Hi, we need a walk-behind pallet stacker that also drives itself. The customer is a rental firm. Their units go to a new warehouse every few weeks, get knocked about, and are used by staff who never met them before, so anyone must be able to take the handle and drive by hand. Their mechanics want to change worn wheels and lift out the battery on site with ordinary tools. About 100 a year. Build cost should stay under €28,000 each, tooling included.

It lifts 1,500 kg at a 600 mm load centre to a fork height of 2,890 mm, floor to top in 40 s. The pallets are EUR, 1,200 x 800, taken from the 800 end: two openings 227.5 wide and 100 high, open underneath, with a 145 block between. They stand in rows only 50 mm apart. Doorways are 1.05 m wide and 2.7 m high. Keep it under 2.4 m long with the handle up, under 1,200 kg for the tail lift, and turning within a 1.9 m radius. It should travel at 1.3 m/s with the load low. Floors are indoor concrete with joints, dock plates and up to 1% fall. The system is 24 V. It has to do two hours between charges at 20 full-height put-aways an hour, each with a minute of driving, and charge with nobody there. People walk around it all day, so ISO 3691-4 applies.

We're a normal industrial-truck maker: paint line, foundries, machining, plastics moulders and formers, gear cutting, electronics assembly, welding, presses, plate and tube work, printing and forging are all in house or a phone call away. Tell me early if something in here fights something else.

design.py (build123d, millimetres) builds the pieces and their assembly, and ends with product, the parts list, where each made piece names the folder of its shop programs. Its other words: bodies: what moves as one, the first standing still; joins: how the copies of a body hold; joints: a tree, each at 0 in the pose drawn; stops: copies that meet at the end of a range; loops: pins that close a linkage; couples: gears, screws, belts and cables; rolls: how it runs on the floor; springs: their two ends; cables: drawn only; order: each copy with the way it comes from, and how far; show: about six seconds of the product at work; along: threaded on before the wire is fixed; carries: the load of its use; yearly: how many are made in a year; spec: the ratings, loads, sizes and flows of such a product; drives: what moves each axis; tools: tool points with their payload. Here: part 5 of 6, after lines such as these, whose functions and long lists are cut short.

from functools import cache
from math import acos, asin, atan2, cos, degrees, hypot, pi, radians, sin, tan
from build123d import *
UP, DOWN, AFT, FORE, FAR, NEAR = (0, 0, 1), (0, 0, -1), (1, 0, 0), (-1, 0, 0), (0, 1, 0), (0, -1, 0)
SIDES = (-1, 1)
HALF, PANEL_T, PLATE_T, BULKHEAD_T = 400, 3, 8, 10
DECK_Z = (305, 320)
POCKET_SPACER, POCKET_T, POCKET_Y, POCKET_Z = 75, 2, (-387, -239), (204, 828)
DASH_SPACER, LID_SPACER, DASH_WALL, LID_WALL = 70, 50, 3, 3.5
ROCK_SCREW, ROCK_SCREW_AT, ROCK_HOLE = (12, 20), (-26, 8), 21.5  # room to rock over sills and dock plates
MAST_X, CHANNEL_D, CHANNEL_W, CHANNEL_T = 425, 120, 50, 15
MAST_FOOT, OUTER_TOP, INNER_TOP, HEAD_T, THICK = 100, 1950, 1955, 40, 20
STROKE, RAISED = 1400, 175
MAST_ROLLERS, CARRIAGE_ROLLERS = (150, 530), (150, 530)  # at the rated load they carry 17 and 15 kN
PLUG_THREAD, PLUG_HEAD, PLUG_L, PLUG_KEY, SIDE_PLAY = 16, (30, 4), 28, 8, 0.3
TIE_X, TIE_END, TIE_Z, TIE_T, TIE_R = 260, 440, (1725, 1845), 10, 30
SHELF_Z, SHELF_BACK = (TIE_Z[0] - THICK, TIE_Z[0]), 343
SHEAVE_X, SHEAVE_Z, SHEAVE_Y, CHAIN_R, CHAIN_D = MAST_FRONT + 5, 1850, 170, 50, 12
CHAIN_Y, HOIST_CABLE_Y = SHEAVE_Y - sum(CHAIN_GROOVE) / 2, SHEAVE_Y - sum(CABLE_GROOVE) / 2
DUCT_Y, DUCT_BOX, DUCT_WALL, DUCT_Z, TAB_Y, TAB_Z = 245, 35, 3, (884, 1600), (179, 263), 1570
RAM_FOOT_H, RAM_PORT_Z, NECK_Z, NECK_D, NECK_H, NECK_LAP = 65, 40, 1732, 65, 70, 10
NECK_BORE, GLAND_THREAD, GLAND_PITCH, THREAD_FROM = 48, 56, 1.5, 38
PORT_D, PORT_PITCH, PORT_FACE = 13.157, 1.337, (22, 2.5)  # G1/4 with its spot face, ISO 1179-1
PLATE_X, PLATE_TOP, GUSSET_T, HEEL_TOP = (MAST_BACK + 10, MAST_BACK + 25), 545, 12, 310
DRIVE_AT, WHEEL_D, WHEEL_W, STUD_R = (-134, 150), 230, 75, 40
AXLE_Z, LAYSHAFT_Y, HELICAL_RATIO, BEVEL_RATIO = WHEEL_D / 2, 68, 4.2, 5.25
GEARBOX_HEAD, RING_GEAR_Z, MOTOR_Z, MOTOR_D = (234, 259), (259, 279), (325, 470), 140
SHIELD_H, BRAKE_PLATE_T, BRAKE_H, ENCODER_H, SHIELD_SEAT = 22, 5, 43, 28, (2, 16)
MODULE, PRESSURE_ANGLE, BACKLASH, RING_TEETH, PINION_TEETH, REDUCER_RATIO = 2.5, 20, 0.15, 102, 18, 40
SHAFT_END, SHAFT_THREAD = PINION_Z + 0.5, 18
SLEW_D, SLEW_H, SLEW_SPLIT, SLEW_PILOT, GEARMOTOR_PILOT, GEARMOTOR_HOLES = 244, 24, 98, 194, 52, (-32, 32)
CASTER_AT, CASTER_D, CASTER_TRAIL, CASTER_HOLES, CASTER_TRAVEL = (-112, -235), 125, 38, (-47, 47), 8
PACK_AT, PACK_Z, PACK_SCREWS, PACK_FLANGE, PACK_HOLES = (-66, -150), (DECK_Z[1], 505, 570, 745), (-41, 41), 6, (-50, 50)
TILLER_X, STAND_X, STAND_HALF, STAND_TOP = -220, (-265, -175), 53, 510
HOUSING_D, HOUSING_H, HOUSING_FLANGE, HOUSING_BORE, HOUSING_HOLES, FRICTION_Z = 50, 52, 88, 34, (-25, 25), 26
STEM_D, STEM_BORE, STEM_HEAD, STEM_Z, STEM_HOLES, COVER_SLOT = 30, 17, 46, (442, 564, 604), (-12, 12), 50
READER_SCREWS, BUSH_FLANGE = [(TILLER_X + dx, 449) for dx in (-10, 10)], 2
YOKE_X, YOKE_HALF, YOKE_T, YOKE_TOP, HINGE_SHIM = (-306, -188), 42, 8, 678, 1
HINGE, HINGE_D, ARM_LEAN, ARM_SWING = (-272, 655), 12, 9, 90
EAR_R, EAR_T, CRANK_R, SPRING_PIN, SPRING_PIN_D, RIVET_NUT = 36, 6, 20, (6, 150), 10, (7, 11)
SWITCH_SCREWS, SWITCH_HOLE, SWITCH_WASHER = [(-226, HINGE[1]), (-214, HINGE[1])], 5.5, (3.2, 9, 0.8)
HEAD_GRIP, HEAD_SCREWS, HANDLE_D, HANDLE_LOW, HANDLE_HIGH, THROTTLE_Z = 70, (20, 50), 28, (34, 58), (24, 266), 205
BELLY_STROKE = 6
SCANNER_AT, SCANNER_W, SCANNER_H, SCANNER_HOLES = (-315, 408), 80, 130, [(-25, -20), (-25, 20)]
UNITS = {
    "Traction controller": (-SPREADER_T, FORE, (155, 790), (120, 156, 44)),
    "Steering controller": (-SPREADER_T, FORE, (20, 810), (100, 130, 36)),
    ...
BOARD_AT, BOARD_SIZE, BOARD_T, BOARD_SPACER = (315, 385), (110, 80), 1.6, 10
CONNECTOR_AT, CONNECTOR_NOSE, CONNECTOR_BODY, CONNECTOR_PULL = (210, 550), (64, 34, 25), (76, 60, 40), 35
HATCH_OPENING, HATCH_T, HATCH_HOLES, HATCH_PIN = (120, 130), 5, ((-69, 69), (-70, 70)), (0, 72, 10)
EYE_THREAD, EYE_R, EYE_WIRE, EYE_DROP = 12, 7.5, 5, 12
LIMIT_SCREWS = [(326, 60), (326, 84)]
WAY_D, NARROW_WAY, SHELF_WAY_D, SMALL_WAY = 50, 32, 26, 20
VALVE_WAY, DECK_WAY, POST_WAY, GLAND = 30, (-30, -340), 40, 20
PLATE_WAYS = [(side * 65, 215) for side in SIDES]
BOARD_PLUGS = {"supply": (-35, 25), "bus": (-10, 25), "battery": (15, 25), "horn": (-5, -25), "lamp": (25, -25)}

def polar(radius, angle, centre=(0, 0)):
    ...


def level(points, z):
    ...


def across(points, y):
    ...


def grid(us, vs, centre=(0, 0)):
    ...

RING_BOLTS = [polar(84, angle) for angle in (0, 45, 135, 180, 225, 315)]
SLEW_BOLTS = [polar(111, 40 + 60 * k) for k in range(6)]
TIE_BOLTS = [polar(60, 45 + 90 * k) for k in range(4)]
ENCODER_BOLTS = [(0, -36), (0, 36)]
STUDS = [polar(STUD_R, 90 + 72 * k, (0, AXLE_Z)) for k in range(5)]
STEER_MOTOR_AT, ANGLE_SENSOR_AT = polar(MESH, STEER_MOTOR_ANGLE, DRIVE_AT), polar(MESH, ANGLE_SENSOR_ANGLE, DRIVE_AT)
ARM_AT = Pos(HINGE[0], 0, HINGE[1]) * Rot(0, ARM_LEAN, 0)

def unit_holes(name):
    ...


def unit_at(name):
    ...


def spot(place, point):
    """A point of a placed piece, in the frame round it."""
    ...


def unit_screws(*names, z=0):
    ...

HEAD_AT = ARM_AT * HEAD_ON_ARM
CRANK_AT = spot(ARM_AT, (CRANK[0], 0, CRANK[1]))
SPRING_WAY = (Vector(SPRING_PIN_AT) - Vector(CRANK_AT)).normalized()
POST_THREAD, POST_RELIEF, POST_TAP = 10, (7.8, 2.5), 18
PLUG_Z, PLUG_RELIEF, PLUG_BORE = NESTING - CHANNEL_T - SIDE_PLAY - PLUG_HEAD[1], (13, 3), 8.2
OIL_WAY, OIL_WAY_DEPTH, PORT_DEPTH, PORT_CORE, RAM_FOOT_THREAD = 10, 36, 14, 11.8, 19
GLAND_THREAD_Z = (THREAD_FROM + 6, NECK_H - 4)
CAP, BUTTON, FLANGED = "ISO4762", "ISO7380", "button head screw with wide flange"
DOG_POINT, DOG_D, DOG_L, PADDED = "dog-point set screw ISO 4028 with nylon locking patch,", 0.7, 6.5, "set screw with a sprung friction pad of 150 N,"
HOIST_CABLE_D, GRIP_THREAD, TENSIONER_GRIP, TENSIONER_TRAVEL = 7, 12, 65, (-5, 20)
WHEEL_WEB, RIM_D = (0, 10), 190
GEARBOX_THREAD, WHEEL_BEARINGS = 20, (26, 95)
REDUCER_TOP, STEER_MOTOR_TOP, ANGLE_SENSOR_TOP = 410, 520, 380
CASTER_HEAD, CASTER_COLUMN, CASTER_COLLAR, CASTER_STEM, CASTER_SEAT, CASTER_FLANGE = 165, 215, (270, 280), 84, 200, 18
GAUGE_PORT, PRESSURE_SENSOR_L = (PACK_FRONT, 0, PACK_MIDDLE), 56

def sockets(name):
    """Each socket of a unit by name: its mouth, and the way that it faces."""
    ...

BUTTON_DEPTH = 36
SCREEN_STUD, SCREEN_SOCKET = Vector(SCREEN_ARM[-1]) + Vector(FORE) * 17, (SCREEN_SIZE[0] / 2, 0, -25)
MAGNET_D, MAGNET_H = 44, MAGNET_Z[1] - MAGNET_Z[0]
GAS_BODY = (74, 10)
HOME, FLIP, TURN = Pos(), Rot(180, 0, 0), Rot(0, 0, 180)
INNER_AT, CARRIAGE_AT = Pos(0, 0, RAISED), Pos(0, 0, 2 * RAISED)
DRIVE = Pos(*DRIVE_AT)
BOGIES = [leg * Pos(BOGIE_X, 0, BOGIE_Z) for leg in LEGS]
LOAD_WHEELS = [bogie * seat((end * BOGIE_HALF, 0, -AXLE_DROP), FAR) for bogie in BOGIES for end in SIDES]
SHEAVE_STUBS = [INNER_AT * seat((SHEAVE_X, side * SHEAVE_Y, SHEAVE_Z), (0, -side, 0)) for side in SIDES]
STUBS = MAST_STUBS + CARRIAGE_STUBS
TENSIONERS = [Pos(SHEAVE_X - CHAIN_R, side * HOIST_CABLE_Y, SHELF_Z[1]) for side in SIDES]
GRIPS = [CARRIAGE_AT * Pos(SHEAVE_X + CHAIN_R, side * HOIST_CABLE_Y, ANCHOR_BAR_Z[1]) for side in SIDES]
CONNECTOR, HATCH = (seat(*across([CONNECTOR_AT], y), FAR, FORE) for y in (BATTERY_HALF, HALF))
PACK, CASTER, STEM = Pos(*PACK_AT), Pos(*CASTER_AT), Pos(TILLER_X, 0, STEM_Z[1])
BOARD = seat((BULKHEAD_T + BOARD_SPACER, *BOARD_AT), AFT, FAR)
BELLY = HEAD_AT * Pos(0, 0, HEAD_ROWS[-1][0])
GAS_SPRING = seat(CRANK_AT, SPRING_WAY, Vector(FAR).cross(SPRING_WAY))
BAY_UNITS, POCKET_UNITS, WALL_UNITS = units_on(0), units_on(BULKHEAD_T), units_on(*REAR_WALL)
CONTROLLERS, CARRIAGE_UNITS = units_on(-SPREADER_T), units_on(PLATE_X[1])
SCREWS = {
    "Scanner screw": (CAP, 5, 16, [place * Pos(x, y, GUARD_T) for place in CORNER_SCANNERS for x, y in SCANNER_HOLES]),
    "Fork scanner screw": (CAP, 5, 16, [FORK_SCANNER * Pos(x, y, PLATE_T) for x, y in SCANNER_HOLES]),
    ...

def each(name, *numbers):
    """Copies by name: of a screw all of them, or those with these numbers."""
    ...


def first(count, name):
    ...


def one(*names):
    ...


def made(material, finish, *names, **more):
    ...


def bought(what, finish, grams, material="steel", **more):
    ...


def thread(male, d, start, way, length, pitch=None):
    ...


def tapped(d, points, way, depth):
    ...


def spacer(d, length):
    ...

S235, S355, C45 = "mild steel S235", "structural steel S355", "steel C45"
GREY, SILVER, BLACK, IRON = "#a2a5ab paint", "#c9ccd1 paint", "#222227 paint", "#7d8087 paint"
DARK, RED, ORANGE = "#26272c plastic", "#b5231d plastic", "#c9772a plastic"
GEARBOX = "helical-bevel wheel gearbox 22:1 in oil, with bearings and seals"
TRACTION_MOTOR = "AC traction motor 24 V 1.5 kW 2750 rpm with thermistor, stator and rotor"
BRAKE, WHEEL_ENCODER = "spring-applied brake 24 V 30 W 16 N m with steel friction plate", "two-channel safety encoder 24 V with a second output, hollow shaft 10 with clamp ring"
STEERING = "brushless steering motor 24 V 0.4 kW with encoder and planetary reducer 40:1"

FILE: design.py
ANGLE_ENCODER, SLEWING_RING = "two-channel multi-turn safety encoder 24 V, CANopen Safety", "sealed four-point slewing ring 140 x 244 x 26 with centring spigot"
DRIVE_WHEEL, LOAD_ROLLER = "drive wheel 230 x 75, polyurethane on iron", "load roller 80 x 70, polyurethane on steel"
CASTER_UNIT, MAST_ROLLER = "stabiliser castor 125 x 50 on a sliding column with spring pocket, 8 mm travel", "sealed self-aligning mast roller bearing 35 x 89.3 x 33, crowned, 43 kN static"
HATCH_UNIT = "access hatch 120 x 130 with a sprung lid"
POWER_PACK = "hydraulic power pack 24 V 2.2 kW, 6 L/min, with 5 L tank, check and proportional lowering valves, and relief valve set to 150 bar"
TENSIONER, BELLY_SWITCH = "sprung cable tensioner M20 x 1.5 with split grip, 60 N, stroke 25", "belly reversing switch 24 V, two channels, sprung, stroke 6"
LIDAR, SPOT_LAMP = "navigation lidar 360 degrees with red beacon ring, 10 W, powered over Ethernet", "blue LED spot lamp 24 V 8 W"
GAS = "gas spring 10/22, stroke 34, 800 N, with eyes and sleeves"  # it raises the tiller by itself: 10 to 17 N m against 11 at most
THROTTLE, TILLER_SENSOR = "tiller controller 24 V, CANopen, with self-centring butterfly throttle and switch inputs", "two-channel magnetic angle sensor 5 V, ring and reader"
SHEAVE_BEARING = "sealed filling-slot ball bearing BL207-2RS, 35 x 72 x 17, 22 kN static"
BUTTON_THREAD = [thread(True, 22, (0, 0, 0), DOWN, BUTTON_DEPTH, 1.5)]

PIECES = {
    **made(S235, GREY, "Bulkhead", "Battery floor", "Ledge", "Dash shelf", "Side plate", "Edge strip", "Scanner guard", "Scanner roof", "Scanner foot", "Scanner tray", "Stand side", "Stand top"),
    **made("free-cutting steel 11SMnPb30", "zinc steel", "Long cover post", "Short cover post", threads=[thread(True, POST_THREAD, (0, 0, -BULKHEAD_T), UP, BULKHEAD_T - POST_RELIEF[1])]),
    **made(S235, "#5c5f67 paint", "Skirt", "Deck"),
    **made(S235, BLACK, "Rear wall", "Mast stay", "Guard tab", "Cable duct", "Upright strap", "Chain keeper", "Yoke"),
    **made(S355, GREY, "Leg", "Leg cheek", "Foot plate", "Drive plate", "Drive lug"),
    **made(S355, BLACK, "Outer upright", "Mast tie", "Anchor shelf", "Inner upright", "Mast head", "Foot tie", "Sheave bracket", "Stub axle", "Sheave stub", "Ram foot", "Ram tube", "Rocker", "Stop arm"),
    **made(S355, BLACK, "Ram neck", threads=[thread(False, GLAND_THREAD, (0, 0, NECK_H), DOWN, NECK_H - THREAD_FROM - 3, GLAND_PITCH)]),
    **made("ductile iron", "blackened steel", "Gland", threads=[thread(True, GLAND_THREAD, (0, 0, GLAND_THREAD_Z[0]), UP, GLAND_THREAD_Z[1] - GLAND_THREAD_Z[0], GLAND_PITCH)]),
    **made("ductile iron", "cast iron", "Stop ring"),
    **made("phosphor bronze", "bronze", "Thrust plug", threads=[thread(True, PLUG_THREAD, (0, 0, -PLUG_L), UP, PLUG_L - PLUG_RELIEF[1])]),
    **made("cast steel", IRON, "Fork nose"),
    **made("spring steel", BLACK, "Caster spring"),
    **made("hardened shaft steel", "chrome", "Plunger"),
    **made("alloy steel 42CrMo4", "blackened steel", "Wheel axle", "Bogie pin", "Hinge pin", "Sheave"),
    **made(C45, "blackened steel", "Ring gear", "Pinion", "Stem", "Stem housing"),
    **made(S355, IRON, "Carriage plate", "Roller plate", "Anchor bar", "Fork", "Fork rib", "Fork gusset", "Heel doubler", "Fork heel"),
    **made(S235, IRON, "Fork conduit", "Backrest post", "Backrest foot", "Backrest grid", "Post", "Post front", "Post arm", "Post flange", "Post top"),
    **made(S235, "#4a4c53 paint", "Tiller arm", "Arm ear"),
    **made("steel DC01", SILVER, "Near drive panel", "Far drive panel", "Near battery panel", "Far battery panel"),
    **made("steel DC01", BLACK, "Pocket cover"),
    **made("aluminium 6061-T6", "aluminium", "End shield"),
    **made("aluminium 5052-H32", "aluminium", "Controller panel"),
    **made("PC", "clear", "Mast guard"),
    **made("ABS", RED, "Drive cover", "Upper cover"),
    **made("ABS", "#3a3c43 plastic", "Dashboard"),
    **made("ABS", "#63666d plastic", "Battery lid"),
    **made("PETG", "#b4b7bd plastic", "Front plate"),
    **made("PA12", DARK, "Near cowl", "Far cowl", "Front shell", "Back shell", "Handle"),
    **made("FR4", "green", "Interface board"),
    **{name: {"bought": f"{standard} {'' if standard == 'TAPPING' else 'M'}{d}x{length}"} for name, (standard, d, length, _) in SCREWS.items() if " " not in standard},
    **{name: bought(f"{standard} M{d}x{length}", "blackened steel", round(d * d * (length + 2 * d * (standard == FLANGED)) / 200),
                    threads=[thread(True, d, (0, 0, 0), DOWN, length - (DOG_L if standard == DOG_POINT else 0))])
       for name, (standard, d, length, _) in SCREWS.items() if " " in standard},
    "Anchor nut": {"bought": "ISO4032 M16"}, "Anchor lock nut": {"bought": "ISO4035 M16"},
    "Caster nut": {"bought": "ISO4032 M10"}, "Lug washer": {"bought": "ISO7089 M12"}, "Switch washer": bought("large washer ISO 7093 M3, 9 x 0.8", "zinc steel", 0.4),
    "Wire eye": bought("eye bolt M6 x 12 with collar, eye 10", "zinc steel", 14, threads=[thread(True, 6, (0, 0, 0), DOWN, EYE_THREAD)]),
    "Hatch frame": bought(HATCH_UNIT, DARK, 60, "PA6"), "Hatch lid": bought(HATCH_UNIT, DARK, 65, "PA6"),
    "Hinge clip": {"bought": "DIN6799 9"}, "Spring pin": bought("slotted pin ISO 8752, 10 x 50", "blackened steel", 19),
    "Hinge shim": bought("shim ring DIN 988 12 x 18 x 1", "steel", 1),  # chosen from 0.1 to 2 mm at assembly, to suit the yoke as it is bent
    "Pinion washer": bought("large washer ISO 7094 M6, 22 x 2", "zinc steel", 5),
    **{name: {"bought": "BEARING 6204"} for name in ("Wheel bearing inner", "Wheel bearing outer", "Motor bearing inner", "Motor bearing outer")},
    "Sheave bearing inner": bought(SHEAVE_BEARING, "steel", 100), "Sheave bearing outer": bought(SHEAVE_BEARING, "steel", 210),
    "Stub circlip": bought("circlip DIN 471 35 x 1.5", "blackened steel", 4, "spring steel", flexible=True),
    "Sheave circlip": bought("circlip DIN 472 72 x 2.5", "blackened steel", 18, "spring steel", flexible=True),
    "Stem circlip": bought("circlip DIN 471 30 x 1.5", "blackened steel", 3, "spring steel", flexible=True),
    "Wheel shim": bought("shim ring DIN 988 20 x 28 x 2", "steel", 5),
    "Rocker bush": bought("wrapped plain bush 20 x 23 x 12", "bronze", 10, "bronze"),
    "Stem bush": bought("flanged plain bush 30 x 34 x 18", "bronze", 36, "bronze"),
    "Hinge bush": bought("flanged plain bush 12 x 14 x 8", "bronze", 5, "bronze"),
    "Roller core": bought(MAST_ROLLER, "steel", 330), "Roller": bought(MAST_ROLLER, "steel", 780),
    "Chain anchor": bought("leaf chain anchor bolt M16", "zinc steel", 230, threads=[thread(True, 16, (0, 0, -50), UP, 76)]),
    "Gland ring": bought("O-ring 44 x 2", "black rubber", 1, "rubber NBR"),
    "Rod seal": bought("U-seal 40 x 48 x 6.4", "#1f4fb4 plastic", 4, "TPU"),
    "Wiper": bought("metal-cased wiper 40 x 48 x 5", "#1f4fb4 plastic", 8, "TPU"),
    "Burst valve": bought("hose burst valve G1/4 with captive face seal and swivel elbow", "zinc steel", 150, threads=[thread(True, PORT_D, (0, 0, 0), DOWN, 10, PORT_PITCH)]),
    "Bleed screw": bought("bleed valve M6 with sealing thread", "zinc steel", 5, threads=[thread(True, 6, (0, 0, 0), DOWN, 8)]),
    **{name: bought(f"open grommet {hole} x {plate}", "black rubber", hole // 5, "rubber EPDM") for name, hole, plate in (
        ("Bulkhead grommet", WAY_D, BULKHEAD_T), ("Grommet", WAY_D, PLATE_T), ("Shelf grommet", SHELF_WAY_D, THICK), ("Plate grommet", NARROW_WAY, DECK_Z[1] - DECK_Z[0]), ("Tie grommet", POST_WAY, TIE_T))},
    "Cable sleeve": bought("slit push-in cable sleeve 20 x 8", "black rubber", 1, "rubber EPDM"),
    "Cable saddle": bought("snap-in cable saddle with M6 insert", DARK, 8, "PA6", threads=tapped(6, [(0, 0, 0)], UP, 12)),
    "Cable grip": bought("split cable gland M20 x 1.5", "chrome", 40, "brass", threads=[thread(True, GLAND, (0, 0, 0), DOWN, GRIP_THREAD)]),
    "Tensioner case": bought(TENSIONER, "zinc steel", 170, threads=[thread(True, GLAND, (0, 0, 0), DOWN, THICK - 2)]), "Tensioner rod": bought(TENSIONER, "zinc steel", 80),
    "Rivet nut": bought("flush rivet nut M5", "zinc steel", 2, threads=tapped(5, [(0, 0, 0)], UP, RIVET_NUT[1])),  # drawn without the bulge that holds it
    "Conduit grommet": bought("slit cable grommet for square tube 15 x 15 x 1.5", DARK, 1, "LDPE"),
    "Post cap": bought("ribbed tube end plug 40 x 40 x 3", DARK, 10, "LDPE"),  # its ribs are drawn as a plain spigot
    "Load wheel": bought(LOAD_ROLLER, "steel", 680), "Load tyre": bought(LOAD_ROLLER, DARK, 200, "polyurethane"),
    "Drive wheel": bought(DRIVE_WHEEL, "cast iron", 4300, "cast iron"), "Drive tyre": bought(DRIVE_WHEEL, ORANGE, 1200, "polyurethane"),
    "Wheel nut": bought("flange nut DIN 6923 M12", "zinc steel", 20, threads=tapped(12, [(0, 0, 0)], UP, 12)),
    "Caster column": bought(CASTER_UNIT, BLACK, 3600), "Caster slider": bought(CASTER_UNIT, "zinc steel", 2300),
    "Caster fork": bought(CASTER_UNIT, "zinc steel", 1900), "Caster wheel": bought(CASTER_UNIT, ORANGE, 1700, "polyurethane"),
    "Gearbox case": bought(GEARBOX, "#33363c paint", 15000, "cast iron",
                           threads=tapped(8, level(RING_BOLTS, GEARBOX_HEAD[1]), DOWN, GEARBOX_THREAD) + tapped(8, level(TIE_BOLTS, MOTOR_Z[0]), DOWN, GEARBOX_THREAD + 6)),
    "Input pinion": bought(GEARBOX, "steel", 280), "Layshaft": bought(GEARBOX, "steel", 1150),
    "Wheel shaft": bought(GEARBOX, "steel", 3000, threads=[thread(True, 12, (x, AXLE_Z - z, WHEEL_WEB[1] - 6), DOWN, 20) for x, z in STUDS]),
    "Taper roller bearing": bought(GEARBOX, "steel", 220), "Layshaft bearing": bought(GEARBOX, "steel", 70), "Input bearing": bought(GEARBOX, "steel", 130),
    "Slewing inner": bought(SLEWING_RING, "steel", 2700), "Slewing outer": bought(SLEWING_RING, "steel", 3000, threads=tapped(8, level(SLEW_BOLTS, SLEW_H + 2), DOWN, SLEW_H)),
    "Traction stator": bought(TRACTION_MOTOR, "#33363c paint", 9500), "Traction rotor": bought(TRACTION_MOTOR, "steel", 4300),
    "Brake magnet": bought(BRAKE, "zinc steel", 2800, threads=tapped(3, level(ENCODER_BOLTS, BRAKE_H), DOWN, 10)), "Brake disc": bought(BRAKE, "blackened steel", 250),
    "Brake plate": bought(BRAKE, "steel", 390),
    "Wheel encoder": bought(WHEEL_ENCODER, "aluminium", 200, "aluminium"), "Encoder hub": bought(WHEEL_ENCODER, "steel", 40),
    "Steering reducer": bought(STEERING, "steel", 1400), "Reducer output": bought(STEERING, "steel", 800, threads=tapped(6, [(0, 0, SHAFT_END)], UP, SHAFT_THREAD)),
    "Steering stator": bought(STEERING, BLACK, 1900), "Steering rotor": bought(STEERING, "steel", 600),
    "Angle encoder": bought(ANGLE_ENCODER, "aluminium", 420, "aluminium"), "Angle shaft": bought(ANGLE_ENCODER, "steel", 220, threads=tapped(6, [(0, 0, SHAFT_END)], UP, SHAFT_THREAD)),
    "Pump block": bought(POWER_PACK, "aluminium", 4500, "aluminium", threads=[thread(False, PORT_D, GAUGE_PORT, AFT, PORT_DEPTH, PORT_PITCH)]
                         + tapped(6, level(grid(PACK_HOLES, PACK_HOLES), PACK_Z[2]), DOWN, 16)),
    "Oil tank": bought(POWER_PACK, "#ebe8dc plastic", 4800, "HDPE"), "Pump motor": bought(POWER_PACK, "zinc steel", 11000),
    "Pressure sensor": bought("pressure sensor G1/4 with captive face seal, 250 bar, 24 V", "steel", 70, threads=[thread(True, PORT_D, (0, 0, 0), DOWN, 10, PORT_PITCH)]),
    "Traction controller": bought("AC motor controller 24 V 240 A with safe torque off, precharge, encoder and thermistor inputs, brake output and a supply tap fused at 50 A", DARK, 1200, "aluminium"),
    "Steering controller": bought("steering controller 24 V 50 A, two-channel, with safe torque off and precharge", DARK, 600, "aluminium"),
    "Pump controller": bought("DC pump controller 24 V 200 A with safe torque off, precharge, valve outputs and pressure input", DARK, 900, "aluminium"),
    "Main fuse": bought("slow fuse 160 A in its holder", DARK, 150, "PA6"),
    "Contactor": bought("main contactor 24 V 250 A with mirror contact", "#d8c9a3 plastic", 600, "PA6"),
    "Horn": bought("horn and speaker 24 V 20 W", DARK, 300, "ABS"),
    "Computer": bought("fanless industrial computer 24 V 45 W with inertial unit", "#3c4048 paint", 2400, "aluminium"),
    "Ethernet switch": bought("Ethernet switch 24 V 5 W with power over Ethernet, 60 W", "#2d5c9e paint", 350, "aluminium"),
    "Safety controller": bought("safety controller 24 V 8 W, performance level d", "#e5c01c plastic", 600, "PC"),
    "Converter": bought("isolated converter 24 V to 24 V 200 W, fused, with remote on/off input", "aluminium", 750, "aluminium"),
    "Battery plug": bought("keyed battery plug 175 A with pull handle, sprung contacts and six auxiliary contacts", RED, 350, "PC"),
    "Fuse block": bought("power distribution block 200 A, with a charging fuse 80 A and an auxiliary fuse 15 A", DARK, 350, "PA6"),
    "Hose tee": bought("hydraulic tee block G1/4 with lowering flow limiter", "zinc steel", 400),
    "Radio": bought("Wi-Fi radio 6 W, powered over Ethernet", DARK, 350, "ABS"),
    "Pallet camera": bought("3D pallet camera 10 W, powered over Ethernet", DARK, 600, "aluminium"),
    "Entry sensor": bought("photoelectric sensor 24 V with background suppression, set to 70 mm, M8 plug", "#2d5c9e plastic", 60, "ABS"),
    "Fork box": bought("safe input module 24 V 2 W, three inputs", "#e5c01c plastic", 180, "PC"),
    "Tip sensor": bought("safety time-of-flight sensor 24 V 2 W, range 2 m, M8 plug", "#e5c01c plastic", 50, "PC"),
    "Mast switch": bought("two-channel inductive safety switch 24 V, range 15", "#e5c01c plastic", 110, "PA6"),
    "Board spacer": spacer(3, BOARD_SPACER), "Pocket spacer": spacer(6, POCKET_SPACER), "Dash spacer": spacer(6, DASH_SPACER), "Lid spacer": spacer(6, LID_SPACER),
    "Battery": bought("lithium iron phosphate battery 24 V 200 Ah in a steel case, with lifting eyes, socket, protection, thermistors and management on CAN", "#6d7079 paint", 130000),
    "Charging receiver": bought("inductive charging receiver 24 V 60 A with control input", DARK, 2200, "PC"),
    "Scanner": bought("safety laser scanner 275 degrees 24 V 4 W", "#1b1b1e plastic", 700, "aluminium", threads=tapped(5, level(SCANNER_HOLES, 0), DOWN, 14)),
    "Height encoder": bought("two-channel absolute safety draw-wire encoder 3 m, 24 V", "aluminium", 600, "aluminium"),
    "Limit switch": bought("inductive limit switch 24 V, range 15", "#d9821e plastic", 90, "PA6", threads=tapped(4, level(LIMIT_SCREWS, SHELF_Z[0]), DOWN, 14)),
    "Lidar": bought(LIDAR, "#55585f paint", 600, "aluminium"), "Beacon": bought(LIDAR, "#e8222a plastic", 200, "PC"),
    "Spot lamp": bought(SPOT_LAMP, BLACK, 380, "aluminium"), "Spot lens": bought(SPOT_LAMP, "#1e4dff plastic", 30, "PC"),

    "Tiller magnet": bought(TILLER_SENSOR, "blackened steel", 60, threads=tapped(4, [(-MAGNET_D / 2, 0, MAGNET_H / 2)], AFT, (MAGNET_D - STEM_D) / 2)),
    "Tiller reader": bought(TILLER_SENSOR, DARK, 30, "PA6", threads=tapped(4, across(READER_SCREWS, PLATE_T - STAND_HALF), FAR, 12)),
    "Tiller switch": bought("two-channel inductive tiller position sensor 24 V, range 4, surely off beyond 6", DARK, 15, "PA6", threads=tapped(3, across(SWITCH_SCREWS, YOKE_T - YOKE_HALF), FAR, 9)),
    "Gas rod": bought(GAS, "chrome", 110), "Gas tube": bought(GAS, BLACK, 170),
    "Throttle": bought(THROTTLE, DARK, 80, "PA6"), "Butterfly": bought(THROTTLE, "#8b8e95 plastic", 90, "PA6"),
    "Belly switch": bought(BELLY_SWITCH, DARK, 30, "PA6"), "Belly button": bought(BELLY_SWITCH, RED, 60, "PA6"),
    "Keypad": bought("self-adhesive keypad 24 V: lift, lower, horn, creep", "#8b8e95 plastic", 20, "PC"),
    "Stop button": bought("emergency stop button 22 mm, 24 V, two channels", RED, 50, "PA6", threads=BUTTON_THREAD),
    "Key switch": bought("key switch 22 mm, 24 V, two poles: off, manual, automatic", "chrome", 60, "zinc", threads=BUTTON_THREAD),
    "Battery gauge": bought("battery gauge 22 mm, 24 V", DARK, 40, "PA6", threads=BUTTON_THREAD),
    "Panel nut": bought("panel nut M22 x 1.5", DARK, 3, "PA6", threads=[thread(False, 22, (0, 0, 0), UP, 6, 1.5)]),
    "Screen arm": bought("double ball arm with M6 stud", IRON, 450, "aluminium", threads=[thread(True, 6, SCREEN_STUD, FORE, 9)]),
    "Touch screen": bought("touch screen 24 V 10 W", "#1d2230 paint", 600, "aluminium", threads=tapped(6, [SCREEN_SOCKET], FORE, 12)),
}

CARRIAGE = [*one("Carriage plate", "Anchor bar", "Wire eye", "Backrest grid", *CARRIAGE_UNITS), *first(2, "Roller plate"), *first(2, "Fork"), *first(4, "Fork rib"), *first(4, "Fork gusset"),
            *first(2, "Fork heel"), *first(2, "Backrest post"), *first(2, "Post cap"), *first(4, "Conduit grommet"), *each("Carriage unit screw"), *each("Plate grommet", 2, 3), *each("Tip sensor screw"),
            *[f"{name}-{k}" for name in ("Fork nose", "Fork conduit", "Heel doubler", "Tip sensor", "Backrest foot", "Cable grip") for k in (1, 2)],
            *[f"{name}-{k}" for name in ("Stub axle", "Stub circlip", "Roller core", "Thrust plug", "Plug lock screw") for k in (5, 6, 7, 8)],
            *[f"{name}-{k}" for name in ("Chain anchor", "Anchor nut", "Anchor lock nut") for k in (3, 4)]]
BODIES = {
    "frame": one("Bulkhead"),
    "steering": [*one("Gearbox case", "Input bearing", "Ring gear", "Slewing inner", "Traction stator", "End shield", "Motor bearing outer", "Brake plate", "Brake magnet", "Wheel encoder"),
                 *first(2, "Taper roller bearing"), *first(2, "Layshaft bearing"), *each("Ring bolt"), *each("Tie bolt"), *each("Brake screw"), *each("Encoder screw")],
    "drive wheel": [*one("Wheel shaft", "Drive wheel", "Drive tyre"), *first(5, "Wheel nut")],
    "layshaft": one("Layshaft"),
    "traction rotor": one("Traction rotor", "Input pinion", "Motor bearing inner", "Brake disc", "Encoder hub"),
    "steering pinion": one("Pinion", "Reducer output", "Pinion washer", "Pinion screw"),
    "steering rotor": one("Steering rotor"),
    "sensor pinion": ["Pinion-2", "Angle shaft-1", "Pinion washer-2", "Pinion screw-2"],
    "caster slider": one("Caster slider"),
    "caster": one("Caster fork"),
    "caster wheel": one("Caster wheel"),
    **{f"bogie {k + 1}": [*[f"{name}-{2 * k + n}" for name in ("Rocker", "Rocker bush", "Wheel axle") for n in (1, 2)],
                          *[f"{name}-{4 * k + n}" for name in ("Wheel shim", "Wheel bearing inner", "Axle set screw") for n in (1, 2, 3, 4)]] for k in (0, 1)},
    **{f"load wheel {k}": [f"Load wheel-{k}", f"Load tyre-{k}", *each("Wheel bearing outer", 2 * k - 1, 2 * k)] for k in (1, 2, 3, 4)},
    "inner mast": [*one("Mast head", "Foot tie"), *[f"{name}-{k}" for name in ("Inner upright", "Sheave bracket", "Chain keeper", "Plunger", "Stop ring", "Stop ring screw", "Head screw", "Sheave stub", "Sheave bearing inner") for k in (1, 2)],
                   *[copy for name in ("Stub axle", "Roller core", "Thrust plug", "Plug lock screw") for copy in first(4, name)], *each("Stub circlip", 1, 2, 3, 4, 9, 10), *each("Keeper screw")],
    "carriage": CARRIAGE,
    **{f"roller {k}": [f"Roller-{k}"] for k in range(1, 9)},
    **{f"sheave {k}": [f"Sheave-{k}", f"Sheave bearing outer-{k}", f"Sheave circlip-{k}"] for k in (1, 2)},
    **{f"tensioner {k}": [f"Tensioner rod-{k}"] for k in (1, 2)},
    "tiller foot": [*one("Stem", "Stem circlip", "Stop arm", "Tiller magnet", "Magnet set screw", "Yoke", "Cable sleeve", "Tiller switch", "Near cowl", "Far cowl"), *first(2, "Hinge pin"), *first(2, "Hinge clip"), *each("Stop arm screw"),
                    *first(4, "Hinge shim"), *each("Yoke screw"), *first(2, "Switch washer"), *each("Switch screw"), *each("Cowl screw")],
    "tiller": [*one("Tiller arm", "Spring pin", "Front shell", "Back shell", "Throttle", "Belly switch", "Keypad"), *first(2, "Arm ear"), *first(2, "Hinge bush"), *first(2, "Handle"), *first(2, "Rivet nut"),
               *each("Handle screw"), *each("Shell screw")],
    "gas rod": one("Gas rod"),
    "gas tube": one("Gas tube"),
    "butterfly": one("Butterfly"),
    "belly button": one("Belly button"),
    "hatch": one("Hatch lid"),
    "battery plug": one("Battery plug"),
}


def joined(how, a, *others):
    return [[a, b, how] for b in others]


def welded(a, *others):
    return joined("weld", a, *others)


# Welds are MIG fillets, but for the butt welds of ram foot and fork nose. Screws go into metal with thread-locking compound.
# The grooves between a fork's bends and its gussets are welded flush before the heel shuts them in; the toe of the seam round the fork's root is ground.
JOINS = [
    *welded("Bulkhead-1", *one("Battery floor", "Dash shelf", "Deck", "Drive lug"), *first(2, "Leg"), *first(2, "Ledge"), *first(2, "Side plate")),
    *welded("Rear wall-1", *one("Battery floor", "Foot plate"), *first(2, "Leg"), *first(2, "Ledge"), *first(2, "Side plate"), *first(2, "Mast stay")),
    *welded("Deck-1", "Skirt-1", *each("Drive lug", 2, 3), *first(2, "Stand side"), *first(2, "Side plate")), *welded("Stand top-1", *first(2, "Stand side")),
    *welded("Foot plate-1", *first(2, "Leg"), *first(2, "Outer upright"), *first(2, "Side plate")), *welded("Scanner tray-1", *first(2, "Leg")),
    *welded("Skirt-1", *first(2, "Scanner guard"), *first(2, "Scanner roof"), *first(2, "Side plate")),
    *welded("Mast tie-1", "Anchor shelf-1", *first(2, "Outer upright")),
    *welded("Anchor shelf-1", *first(2, "Guard tab")),
    *welded("Mast head-1", *first(2, "Inner upright"), *first(2, "Sheave bracket")),
    *welded("Foot tie-1", *first(2, "Inner upright")),
    *welded("Carriage plate-1", *one("Anchor bar", "Backrest grid"), *first(2, "Roller plate"), *first(2, "Fork"), *first(4, "Fork gusset"), *first(2, "Fork heel"), *first(2, "Backrest post")),
    *welded("Anchor bar-1", *first(2, "Roller plate")),
    *welded("Backrest grid-1", *first(2, "Backrest post")),
    *welded("Post-1", *one("Post front", "Post arm", "Post top")), *welded("Post arm-1", "Post flange-1"),
    *welded("Tiller arm-1", *first(2, "Arm ear")),
    *[join for k in (1, 2) for join in (
        *welded(f"Side plate-{k}", f"Edge strip-{k}", f"Scanner guard-{k}", f"Scanner roof-{k}", f"Scanner foot-{k}", f"Ledge-{k}", f"Mast stay-{k}"), *welded(f"Scanner guard-{k}", f"Scanner roof-{k}"),
        *welded(f"Leg-{k}", *each("Leg cheek", 2 * k - 1, 2 * k)), *welded(f"Outer upright-{k}", f"Mast stay-{k}", f"Upright strap-{k}"),
        *welded(f"Ram tube-{k}", f"Ram foot-{k}", f"Ram neck-{k}"), *welded(f"Fork gusset-{3 * k - 2}", f"Heel doubler-{k}"),
        *welded(f"Cable duct-{k}", "Rear wall-1", f"Guard tab-{k}"), *welded(f"Backrest foot-{k}", "Carriage plate-1", f"Backrest post-{k}"),
        *welded(f"Fork-{k}", f"Fork nose-{k}", f"Fork conduit-{k}", f"Fork heel-{k}", *each("Fork rib", 2 * k - 1, 2 * k), *each("Fork gusset", 2 * k - 1, 2 * k)),
        *welded(f"Fork heel-{k}", *each("Fork gusset", 2 * k - 1, 2 * k)),
        *joined("press", f"Gland-{k}", f"Wiper-{k}"), *joined("press", f"Backrest post-{k}", f"Post cap-{k}"),
        *joined("press", f"Fork conduit-{k}", *each("Conduit grommet", 2 * k - 1, 2 * k)),
        *welded(f"Inner upright-{k}", *each("Stub axle", 2 * k - 1, 2 * k)), *welded(f"Roller plate-{k}", *each("Stub axle", 2 * k + 3, 2 * k + 4)),
        *welded(f"Sheave bracket-{k}", f"Sheave stub-{k}"), *joined("press", f"Sheave-{k}", f"Sheave bearing outer-{k}"),
        *joined("press", f"Arm ear-{k}", f"Hinge bush-{k}"), *joined("press", "Stem housing-1", f"Stem bush-{k}"),
        *[[f"Rocker-{n}", f"Rocker bush-{n}", "press"] for n in (2 * k - 1, 2 * k)])],
    *[join for k in (1, 2, 3, 4) for join in joined("press", f"Load wheel-{k}", *each("Wheel bearing outer", 2 * k - 1, 2 * k))],
    *joined("press", "End shield-1", "Motor bearing outer-1"),
    *joined("press", "Traction rotor-1", *one("Input pinion", "Motor bearing inner", "Brake disc")),  # the disc floats on a keyed hub; they are drawn as one
    *joined("clamp", "Encoder hub-1", "Traction rotor-1"),  # the clamp ring's own screw is not drawn
    *[[f"{wall}-1", f"Cable sleeve-{k}", "press"] for k, wall in enumerate(("Yoke", "Post", "Battery lid"), 1)],
    *joined("crimp", "Tiller arm-1", *first(2, "Rivet nut")), *joined("press", "Tiller arm-1", "Spring pin-1"),
    *joined("glue", "Front plate-1", "Drive cover-1"), *joined("glue", "Keypad-1", "Back shell-1"),  # acrylic adhesive tape
]


def hinge(name, on, at, axis, moves=None, **more):
    return {"name": name, "type": "hinge", "on": on, "moves": moves or name, "at": list(at), "axis": list(axis), **more}


def slide(name, on, moves, at, axis, travel, **more):
    return {"name": name, "type": "slide", "on": on, "moves": moves, "at": list(at), "axis": list(axis), "range": travel, **more}


ROCK = round(2 * degrees(asin((ROCK_HOLE - DOG_D * ROCK_SCREW[0]) / 4 / hypot(*ROCK_SCREW_AT))), 2)
LIFT_RANGE = [-RAISED, STROKE - RAISED]
JOINTS = [
    hinge("steer", "frame", (*DRIVE_AT, RING_GEAR_Z[1]), UP, "steering", range=[-90, 90]),
    hinge("traction", "steering", (*DRIVE_AT, AXLE_Z), FAR, "drive wheel"),
    hinge("layshaft", "steering", spot(DRIVE, (0, LAYSHAFT_Y, GEARBOX_HEAD[0])), UP),
    hinge("traction rotor", "steering", (*DRIVE_AT, MOTOR_Z[1]), UP),
    hinge("steering pinion", "frame", (*STEER_MOTOR_AT, DECK_Z[1]), UP),
    hinge("steering rotor", "frame", (*STEER_MOTOR_AT, REDUCER_TOP), UP),
    hinge("sensor pinion", "frame", (*ANGLE_SENSOR_AT, DECK_Z[1]), UP),
    slide("caster travel", "frame", "caster slider", (*CASTER_AT, CASTER_COLUMN), UP, [0, CASTER_TRAVEL]),
    hinge("caster", "caster slider", (*CASTER_AT, CASTER_HEAD), UP),
    hinge("caster wheel", "caster", spot(CASTER, (CASTER_TRAIL, 0, CASTER_D / 2)), FAR),
    *[hinge(f"bogie {k + 1}", "frame", place.position, FAR, range=[-ROCK, ROCK], holds_by="load") for k, place in enumerate(BOGIES)],
    *[hinge(f"load wheel {k + 1}", f"bogie {k // 2 + 1}", place.position, FAR) for k, place in enumerate(LOAD_WHEELS)],
    slide("lift", "frame", "inner mast", (MAST_X, 0, MAST_ROLLERS[1] + RAISED), UP, LIFT_RANGE),
    slide("carriage", "inner mast", "carriage", (MAST_X, 0, CARRIAGE_ROLLERS[1] + 2 * RAISED), UP, LIFT_RANGE),
    *[hinge(f"roller {k + 1}", "inner mast" if k < 4 else "carriage", spot(place, (0, 0, 16)), FAR) for k, place in enumerate(STUBS)],
    *[hinge(f"sheave {k + 1}", "inner mast", spot(place, (0, 0, 16)), FAR) for k, place in enumerate(SHEAVE_STUBS)],
    *[slide(f"tensioner {k + 1}", "frame", f"tensioner {k + 1}", place.position, UP, list(TENSIONER_TRAVEL), holds_by="load") for k, place in enumerate(TENSIONERS)],  # the cable holds it against its spring
    hinge("tiller swivel", "frame", (TILLER_X, 0, STAND_TOP + HOUSING_H / 2), UP, "tiller foot", range=[-90, 90], holds_by=["Friction screw-1", "Stem-1"]),
    hinge("tiller pitch", "tiller foot", ARM_AT.position, NEAR, "tiller", range=[0, ARM_SWING], holds_by="hand"),  # let go, the gas spring raises it to its stop
    hinge("gas eye", "tiller foot", CRANK_AT, NEAR, "gas rod"),
    slide("gas stroke", "gas rod", "gas tube", spot(GAS_SPRING, (0, 0, GAS_BODY[0])), SPRING_WAY, [-32, 2]),
    hinge("throttle", "tiller", spot(HEAD_AT, (0, 0, THROTTLE_Z)), FAR, "butterfly", range=[-35, 35], holds_by="hand"),  # let go, its own spring centres it
    slide("belly button", "tiller", "belly button", BELLY.position, Vector(spot(BELLY, DOWN)) - BELLY.position, [0, BELLY_STROKE], holds_by="hand"),  # let go, its own spring returns it
    hinge("hatch", "frame", spot(HATCH, HATCH_PIN), AFT, range=[0, 150], holds_by="hand"),  # let go, its own spring shuts it
    slide("battery plug", "frame", "battery plug", spot(CONNECTOR, (0, 0, -CONNECTOR_NOSE[2] / 2)), FAR, [0, CONNECTOR_PULL], comes_out=True),  # its contacts grip; they are not drawn
]
STOPS = [
    {"joint": "lift", "at": LIFT_RANGE[0], "between": ["Inner upright-1", "Foot plate-1"]},
    {"joint": "lift", "at": LIFT_RANGE[0], "between": ["Roller plate-1", "Foot plate-1"]},
    {"joint": "lift", "at": LIFT_RANGE[1], "between": ["Stop ring-1", "Gland-1"]},
    *[{"joint": f"bogie {k}", "at": at, "between": [f"Rocker-{2 * k}", f"Rock screw-{2 * k}"]} for k in (1, 2) for at in (-ROCK, ROCK)],
    *[{"joint": "tiller swivel", "at": at, "between": ["Stop arm-1", f"Stand side-{k}"]} for k, at in ((1, -90), (2, 90))],
    *[{"joint": "tiller pitch", "at": at, "between": ["Arm ear-1", "Hinge pin-2"]} for at in (0, ARM_SWING)],
]
GEAR_RATIO = RING_TEETH / PINION_TEETH
COUPLES = [
    {"follows": "layshaft", "drive": "traction", "ratio": BEVEL_RATIO, "between": ["Layshaft-1", "Wheel shaft-1"], "unit": True},
    {"follows": "traction rotor", "drive": "layshaft", "ratio": -HELICAL_RATIO, "between": ["Input pinion-1", "Layshaft-1"], "unit": True},
    {"follows": "steering pinion", "drive": "steer", "ratio": -GEAR_RATIO, "between": ["Pinion-1", "Ring gear-1"]},
    {"follows": "sensor pinion", "drive": "steer", "ratio": -GEAR_RATIO, "between": ["Pinion-2", "Ring gear-1"]},
    {"follows": "steering rotor", "drive": "steering pinion", "ratio": REDUCER_RATIO, "between": ["Steering rotor-1", "Reducer output-1"], "unit": True},
    {"follows": "carriage", "drive": "lift", "ratio": 1, "cable": True},  # two leaf chains over the sheaves
]
# Traction: 5.2 N m x 22 x 0.95. Steering: 1.27 N m x 227 x 0.83. Lift: two 40 mm plungers at 145 bar and at the relief valve's 150, 6 L/min;
# the rated load takes 135 bar, and the relief valve opens at 113% of it.
DRIVES = [
    {"joint": "traction", "by": ["Traction stator-1", "Traction rotor-1"], "rated": 109, "peak": 300, "speed": 750, "brake": True},
    {"joint": "steer", "by": ["Steering stator-1", "Steering rotor-1"], "rated": 235, "peak": 450, "speed": 79, "brake": False},
    # The forces are those of both rams, of which one is named; the brake is the check valve that holds the load
    {"joint": "lift", "by": ["Ram tube-1", "Plunger-1"], "rated": 36400, "peak": 37700, "speed": 40, "brake": True},
]


def put(copies, way=UP, travel=100):
    return {"put": [copies] if isinstance(copies, str) else list(copies), "from": list(way), "travel": travel}


def led(copies, *moves):
    return {"put": [copies] if isinstance(copies, str) else list(copies), "path": [list(move) for move in moves]}


def group(name, *steps):
    return {"group": name, "steps": list(steps)}


def start(*copies):
    return {"put": list(copies)}


def way_of(place, way=UP):
    return tuple(Vector(spot(place, way)) - place.position)


def driven(name, *numbers, moves=()):
    """One step for screws that all point the same way."""
    _, _, length, places = SCREWS[name]
    return led(each(name, *numbers), *moves) if moves else put(each(name, *numbers), way_of(places[numbers[0] - 1 if numbers else 0]), length + 2)


def mounted(unit, screw, units, *moves):
    before = len(unit_screws(*units[:units.index(unit)]))
    fitted = led(f"{unit}-1", *moves) if moves else put(f"{unit}-1", UNITS[unit][1], 300)
    return [fitted, driven(screw, *range(before + 1, before + len(unit_holes(unit)) + 1), moves=moves)]


def stubs(*numbers):
    return [put(f"Stub axle-{k}", way_of(STUBS[k - 1]), 60) for k in numbers]


def rollers(*numbers):
    outside = [put(copies, way_of(STUBS[k - 1]), 60) for k in numbers for copies in ([f"Roller core-{k}", f"Roller-{k}"], f"Stub circlip-{k}", f"Thrust plug-{k}")]
    return outside + [put(f"Plug lock screw-{k}", way_of(STUBS[k - 1], DOWN), 70) for k in numbers]


def anchors(*numbers):
    return [step for k in numbers for step in (
        group(f"anchor {k}", start(f"Chain anchor-{k}"), put(f"Anchor lock nut-{k}", DOWN, 60)), put(f"@anchor {k}", UP, 90), put(f"Anchor nut-{k}", DOWN, 35))]


def bogie(k):
    rockers, wheels = (2 * k - 1, 2 * k), []
    for n in rockers:
        near, far = ([f"Wheel bearing inner-{m}", f"Wheel bearing outer-{m}"] for m in (2 * n - 1, 2 * n))
        wheels += [group(f"load wheel {n}", start(f"Load wheel-{n}", f"Load tyre-{n}"), put(near, NEAR, 40), put(far, FAR, 40)),
                   put(f"Wheel axle-{n}", FAR, 120), put(f"Wheel shim-{2 * n - 1}", FAR, 120), put(f"@load wheel {n}", FAR, 120), put(f"Wheel shim-{2 * n}", FAR, 40)]
    return [group(f"bogie {k}", start(f"Rocker-{rockers[0]}"), put(f"Rocker bush-{rockers[0]}", NEAR, 30), *wheels, put(f"Rocker-{rockers[1]}", FAR, 40), put(f"Rocker bush-{rockers[1]}", FAR, 30),
                  *[driven("Axle set screw", n, n + 2) for n in (4 * k - 3, 4 * k - 2)]),
            put(f"@bogie {k}", UP, 120), put(f"Bogie pin-{k}", (NEAR, FAR)[k - 1], 150), driven("Bogie set screw", *rockers), *[driven("Rock screw", n) for n in rockers]]


def ram(k):
    return [group(f"gland {k}", start(f"Gland-{k}"), put(f"Gland ring-{k}", DOWN, 40), put(f"Rod seal-{k}", UP, 60), put(f"Wiper-{k}", UP, 30)),
            group(f"plunger {k}", start(f"Plunger-{k}"), put(f"Stop ring-{k}", DOWN, 40), driven("Stop ring screw", k)),
            group(f"ram {k}", start(f"Ram tube-{k}"), put(f"Ram foot-{k}", DOWN, 40), put(f"Ram neck-{k}", UP, 40), put(f"@plunger {k}", UP, 1400), put(f"@gland {k}", UP, 420),
                  put(f"Bleed screw-{k}", FORE, 12)),
            put(f"@ram {k}", UP, 1900), driven("Ram screw", k), led(f"Burst valve-{k}", (-60, 0, 0), (0, 0, -200))]


def sided(*names, travel=100):
    return [put(f"{name}-{k}", way, travel) for name in names for k, way in ((1, NEAR), (2, FAR))]


OVER_DRIVE, FAR_WINDOW, NEAR_WINDOW = [(0, 0, 330), (-400, 0, 0)], [(150, 0, 0), (0, 200, 0)], [(110, 0, 0), (0, -200, 0)]
OTHER_UNITS = BAY_UNITS + POCKET_UNITS + WALL_UNITS
HEAD_BACK = way_of(HEAD_AT, AFT)
ORDER = [
    # chassis and outer mast, welded in a jig
    start("Bulkhead-1"), put("Dash shelf-1", FORE),
    put(first(2, "Leg"), AFT), put(first(4, "Leg cheek")), put("Scanner tray-1"), put("Battery floor-1", AFT, 300), put("Rear wall-1", AFT, 1100), put(first(2, "Ledge")), put("Foot plate-1", AFT, 1100),
    put(first(2, "Outer upright"), UP, 900), put(first(2, "Mast stay")), put(first(2, "Upright strap"), AFT), put("Mast tie-1", FORE, 250), put("Anchor shelf-1", FORE, 200), put(first(2, "Guard tab"), FORE),
    put(first(2, "Cable duct"), AFT, 200),
    *sided("Side plate"), put("Deck-1", FORE, 400), put(first(3, "Drive lug")), put("Skirt-1", FORE, 250), put(first(2, "Stand side"), FORE, 200), put("Stand top-1", FORE, 200), put(first(2, "Edge strip"), FORE, 250),
    put(first(2, "Scanner foot"), FORE, 150), *[step for k, way in ((1, NEAR), (2, FAR)) for step in (
        group(f"pod {k}", start(f"Scanner guard-{k}"), put(f"Scanner roof-{k}")), put(f"@pod {k}", FORE, 200))],
    put(first(5, "Bulkhead grommet"), FORE, 400), led(each("Bulkhead grommet", 6, 7), (-40, 0, 0), (0, 0, -300)), put(first(3, "Grommet"), AFT, 40), led(each("Grommet", 4, 5), (0, 0, -250)), put(each("Grommet", 6, 7, 8), UP, 40),
    put(first(2, "Shelf grommet"), UP, 150), put("Plate grommet-1", UP, 40), put("Tie grommet-1", FORE, 40),
    # running gear and drive
    *[led(f"Scanner-{k + 1}", (10, -side * 73, 0), (175, 0, 0), (0, 0, -250)) for k, side in enumerate(SIDES)], driven("Scanner screw"),
    led(first(2, "Cable saddle"), (40, 0, 0), (0, 0, -150)), driven("Saddle screw", 1), driven("Saddle screw", 2), *bogie(1), *bogie(2),
    group("caster", start(*one("Caster column", "Caster slider", "Caster fork", "Caster wheel")), put("Caster spring-1", UP, 120)),
    driven("Caster stud"), put("@caster", DOWN, 320), put(first(4, "Caster nut"), DOWN, 320),
    group("end shield", start("End shield-1"), put(one("Motor bearing inner", "Motor bearing outer"), DOWN, 40)),
    # The gearbox's input pinion comes loose, with its bearing; it stands on the press's anvil while rotor and end shield go on.
    group("rotor", start(*one("Input pinion", "Input bearing")), put("Traction rotor-1", UP, 40), put("@end shield", UP, 120)),
    group("gearmotor", start(*one("Steering reducer", "Reducer output", "Steering stator", "Steering rotor")), put("Pinion-1", DOWN, 60), put("Pinion washer-1", DOWN, 20), driven("Pinion screw", 1)),
    group("angle sensor", start(*one("Angle encoder", "Angle shaft")), put("Pinion-2", DOWN, 60), put("Pinion washer-2", DOWN, 20), driven("Pinion screw", 2)),
    group("drive unit", start(*one("Gearbox case", "Layshaft", "Wheel shaft"), *first(2, "Taper roller bearing"), *first(2, "Layshaft bearing")),
          put(one("Drive wheel", "Drive tyre"), NEAR, 160), put(first(5, "Wheel nut"), NEAR, 120), put("Ring gear-1"), put(one("Slewing inner", "Slewing outer")), driven("Ring bolt"),
          put("Drive plate-1"), driven("Slewing bolt"),
          put("Traction stator-1"), put("@rotor", UP, 250), driven("Tie bolt"), put(one("Brake plate", "Brake magnet", "Brake disc")), driven("Brake screw"),
          put(one("Wheel encoder", "Encoder hub"), UP, 50), driven("Encoder screw"),
          put("@gearmotor"), put("@angle sensor"), driven("Gearmotor screw")),
    put("@drive unit", DOWN, 600), led(first(3, "Lug washer"), *OVER_DRIVE), driven("Lug bolt", moves=OVER_DRIVE),
    # mast
    *ram(1), *ram(2), put("Scanner-3", UP, 200), driven("Fork scanner screw"), put("Height encoder-1"), driven("Height encoder screw"),
    put("Limit switch-1", AFT, 200), driven("Limit switch screw"), *mounted("Mast switch", "Unit screw", OTHER_UNITS), *anchors(1, 2),
    *[put([f"Tensioner case-{k}", f"Tensioner rod-{k}"], UP, 130) for k in (1, 2)], led("Mast guard-1", (0, 0, -50), (200, 0, 0)), driven("Guard screw"),
    group("carriage", start("Carriage plate-1"), put(first(2, "Roller plate"), FORE), put("Anchor bar-1", FORE, 120),
          *[step for k in (1, 2) for step in (group(f"fork {k}", start(f"Fork-{k}"), put(f"Fork conduit-{k}", DOWN), put(each("Fork rib", 2 * k - 1, 2 * k), DOWN), put(f"Fork nose-{k}", AFT)), put(f"@fork {k}", DOWN))],
          put(first(4, "Fork gusset"), AFT, 1300), put(first(2, "Fork heel"), UP, 500), *sided("Heel doubler"), put("Backrest grid-1"), put(first(2, "Backrest foot"), AFT), put(first(2, "Backrest post"), UP, 600), *stubs(5, 6, 7, 8),
          put(first(2, "Post cap"), UP, 30), put(each("Plate grommet", 2, 3), AFT, 40), *rollers(5, 6, 7, 8), put(first(2, "Cable grip"), UP, 40), *anchors(3, 4), put("Wire eye-1", DOWN, 20),
          *[led(f"Conduit grommet-{k}", (-12, 0, 0), (0, side * 20, 0), (0, 0, -60)) for k, side in zip((1, 3), SIDES)], led(each("Conduit grommet", 2, 4), (12, 0, 0), (0, 0, -60)),
          put(first(2, "Tip sensor"), DOWN, 50), driven("Tip sensor screw"), *[step for unit in CARRIAGE_UNITS for step in mounted(unit, "Carriage unit screw", CARRIAGE_UNITS)]),
    group("inner mast", start("Mast head-1"), put(first(2, "Sheave bracket"), DOWN), put(first(2, "Inner upright"), DOWN), put("Foot tie-1", FORE), *stubs(1, 2, 3, 4),
          put("Sheave stub-1", FAR, 60), put("Sheave stub-2", NEAR, 60), *rollers(1, 2, 3, 4),
          *[step for k, way in ((1, FAR), (2, NEAR)) for step in (
              group(f"sheave {k}", start(f"Sheave-{k}"), put([f"Sheave bearing inner-{k}", f"Sheave bearing outer-{k}"], -Vector(way), 40), put(f"Sheave circlip-{k}", -Vector(way), 30)),
              put(f"@sheave {k}", way, 60), put(f"Stub circlip-{k + 8}", way, 50))],
          put("Chain keeper-1", FAR, 60), put("Chain keeper-2", NEAR, 60), driven("Keeper screw"), put("@carriage", DOWN, 1300)),
    put("@inner mast", UP, 2000), driven("Head screw"),
    # tiller stem
    group("stem", start("Stem housing-1"), put("Stem bush-1", DOWN, 30), put("Stem bush-2", UP, 30), put("Stem-1", UP, 140), put("Stem circlip-1", DOWN, 80), driven("Friction screw")),
    put("@stem", UP, 100), driven("Housing screw"), led("Stop arm-1", (0, 0, -50), (-150, 0, 0)), driven("Stop arm screw", 1), driven("Stop arm screw", 2),
    led("Tiller magnet-1", (0, 0, -30), (-150, 0, 0)), driven("Magnet set screw"), put("Tiller reader-1", FORE, 100), driven("Reader screw"),
    # hydraulics and electrics
    group("power pack", start(*one("Pump block", "Oil tank", "Pump motor")), driven("Flange screw"), put("Pressure sensor-1", FORE, 20)),
    put("@power pack", FORE, 400), driven("Pack screw"),
    group("controllers", start("Controller panel-1"), *[step for unit in CONTROLLERS for step in mounted(unit, "Controller screw", CONTROLLERS)]),
    led("@controllers", (-100, 0, 0), (0, 0, 500)), driven("Controller panel screw"),
    *[step for unit in BAY_UNITS for step in mounted(unit, "Unit screw", OTHER_UNITS)],
    led(first(4, "Board spacer"), *FAR_WINDOW), led("Interface board-1", *FAR_WINDOW), driven("Board screw", moves=FAR_WINDOW),
    *[step for unit in POCKET_UNITS for step in mounted(unit, "Unit screw", OTHER_UNITS, (120, 0, 0), (0, -UNITS[unit][2][0], 0), (0, 0, 700))],
    *mounted("Fuse block", "Unit screw", OTHER_UNITS, (-120, 0, 0), (0, 200, 0)), *mounted("Hose tee", "Unit screw", OTHER_UNITS, (-60, 0, 0), (0, 0, -200)),
    led("Charging receiver-1", (-20, 0, 20), (0, 150, 0)), driven("Receiver screw"),
    led(first(4, "Pocket spacer"), *NEAR_WINDOW), led("Pocket cover-1", *NEAR_WINDOW), driven("Pocket screw", moves=NEAR_WINDOW),
    # sensor post
    group("post", start("Post-1"), put("Post arm-1", AFT), put("Post flange-1", AFT), put("Post front-1", FORE), put("Post top-1"),
          put(one("Lidar", "Beacon")), driven("Lidar screw"), put("Cable sleeve-2", AFT, 20), put("Radio-1", AFT), driven("Post unit screw", 1, 2), put(one("Spot lamp", "Spot lens"), FORE), driven("Post unit screw", 3, 4)),
    put("@post", FORE, 300), driven("Post bolt"),
    # battery, which comes out again with the post in place
    led("Battery-1", (0, 0, 760), (-450, 0, 0)), driven("Battery screw"), put("Battery plug-1", FAR, 200),
    # panels
    *[put(f"{side} {name} panel-1", way) for side, way in (("Near", NEAR), ("Far", FAR)) for name in ("drive", "battery")],
    driven("Panel screw", 1, 2, 3, 4, 5), driven("Panel screw", 6, 7, 8, 9, 10), put(one("Hatch frame", "Hatch lid"), FAR), driven("Hatch screw"),
    put(first(2, "Long cover post"), FORE, 200), put(first(2, "Short cover post"), FORE, 200),
    # tiller
    put("Yoke-1", FORE, 200), driven("Yoke screw"), put("Cable sleeve-1", UP, 20), put("Tiller switch-1", UP, 50), put(first(2, "Switch washer"), NEAR, 20), driven("Switch screw"),
    group("tiller", start("Tiller arm-1"), *sided("Arm ear", "Hinge bush", travel=30), put(one("Gas rod", "Gas tube"), -SPRING_WAY, 240), put("Spring pin-1", NEAR, 60),
          put(first(2, "Rivet nut"), HEAD_BACK, 15), put("Front shell-1", -Vector(HEAD_BACK)), put([*first(2, "Handle"), *one("Throttle", "Butterfly", "Belly switch", "Belly button")], HEAD_BACK), put("Back shell-1", HEAD_BACK),
          driven("Handle screw"), driven("Shell screw"), put("Keypad-1", HEAD_BACK, 30)),
    put("@tiller", UP, 120), put(first(2, "Hinge shim"), FORE, 60), put(first(2, "Hinge pin"), NEAR, 100), put(each("Hinge shim", 3, 4), FAR, 20), put("Hinge clip-1", UP, 40), put("Hinge clip-2", FORE, 40),
    put("Near cowl-1", NEAR, 60), put("Far cowl-1", FAR, 60), driven("Cowl screw", 1, 2), driven("Cowl screw", 3, 4),
    # covers, which come off again with the tiller in place
    group("drive cover", start("Drive cover-1"), put("Front plate-1", FORE, 60)), put("@drive cover", FORE, 400), driven("Cover screw", 1, 2),
    led("Upper cover-1", (-5, 0, 0), (0, 0, 400), (90, 0, 0), (0, -800, 0)), driven("Cover screw", 3, 4),
    put(first(2, "Dash spacer"), UP, 30), put(first(6, "Lid spacer"), UP, 30),
    group("dashboard", start("Dashboard-1"), put(one("Stop button", "Key switch", "Battery gauge"), UP, 50), put(first(3, "Panel nut"), DOWN, 60)),
    put("@dashboard"), driven("Dash screw"),
    group("lid", start("Battery lid-1"), put(each("Stop button", 2, 3), UP, 50), put(each("Panel nut", 4, 5), DOWN, 60), put("Cable sleeve-3", UP, 20)),
    put("@lid"), driven("Lid screw"), put("Screen arm-1"), driven("Screen screw", moves=[(0, 0, 22), (0, 80, 0), (0, 0, 300)]), put("Touch screen-1", FORE, 30),
]


# ---------------------------------------------------------------- cables, chains and hoses

BEND_RATIO = 3.3
HOSE_D, HOSE_BEND = 13, 75  # DN 6 to EN 857 1SC, and its least bend radius
PLUS, MINUS, PHASE, SIGNAL, NETWORK, HOSE = "#b3201b plastic", "black rubber", "#d9741e plastic", "#3b3d42 plastic", "#2f6b4a plastic", "black rubber"


def at(point, body="frame"):
    return body, Vector(point)


def plug(unit, label, body="frame", place=HOME):
    return at(spot(place * unit_at(unit), sockets(unit)[label][0]), body)


def board_plug(label):
    return at(spot(BOARD, (*BOARD_PLUGS[label], BOARD_T)))


def on_connector(point):
    return at(spot(CONNECTOR, point), "battery plug")


def button_plug(place, y=0):
    return at(spot(place, (0, y, -BUTTON_DEPTH)))


def in_head(*point):
    return at(spot(HEAD_AT, point), "tiller")


def X(value=None):
    return 0, value


def Y(value=None):
    return 1, value


def Z(value=None):
    return 2, value


def lead(d, finish, *runs, bend=None):
    """A cable from plug to plug, by points on bodies or by runs along X, Y or Z (to the far plug, if no place is named)."""
    corners = []
    for key, value in runs:
        if isinstance(key, str):
            corners.append((key, value))
        else:
            body, point = corners[-1][0], list(corners[-1][1])
            point[key] = list(runs[-1][1])[key] if value is None else value
            corners.append((body, Vector(point)))
    legs = [b[1] - a[1] for a, b in zip(corners, corners[1:])]
    room = [leg.length / (1 if k in (0, len(legs) - 1) else 2) - 0.3 for k, leg in enumerate(legs)]
    stations = [(*corners[0], legs[0])]
    for k, (body, point) in enumerate(corners[1:-1]):
        before, after = legs[k].normalized(), legs[k + 1].normalized()
        half = radians(before.get_angle(after)) / 2
        back = min((bend or BEND_RATIO * d) * tan(half), room[k], room[k + 1])
        middle = (body, point + (after - before).normalized() * back * tan(half / 2), before + after)
        stations += [(body, point - before * back, before), middle, (body, point + after * back, after)]
    stations.append((*corners[-1], legs[-1]))
    return {"d": d, "finish": finish, "through": [[body, list(point), list(way.normalized())] for body, point, way in stations]}


def hose(*runs):
    return lead(HOSE_D, HOSE, *runs, bend=HOSE_BEND)


def over_sheave(y):
    """Stations half round a sheave, from the outer mast's side to the carriage's."""
    rim = lambda angle: polar(CHAIN_R, angle, (SHEAVE_X, SHEAVE_Z + RAISED))
    return [["inner mast", list(*across([rim(angle)], y)), list(*across([polar(1, angle - 90)], 0))] for angle in (180, 135, 90, 45, 0)]


def hoisted(k, finish, unit, height, *runs):
    """A reeling cable: by the runs into its duct, through the tensioner, over the sheave and through the grip, and across at a height to a unit on the carriage."""
    side = SIDES[k]
    before = lead(HOIST_CABLE_D, finish, *runs, X(SHEAVE_X - CHAIN_R), Z(DUCT_Z[1] + 35), Y(), at(spot(TENSIONERS[k], (0, 0, -TENSIONER_GRIP)), f"tensioner {k + 1}"))
    after = lead(HOIST_CABLE_D, finish, at(spot(GRIPS[k], (0, 0, 60)), "carriage"), Z(PLATE_WAYS[k][1] + 2 * RAISED), X(PLATE_X[0] - 20), Y(PLATE_WAYS[k][0]), X(),
                 Z(height + 2 * RAISED), Y(), plug(unit, "in", "carriage", CARRIAGE_AT))
    return {**before, "through": before["through"] + over_sheave(side * HOIST_CABLE_Y) + after["through"]}
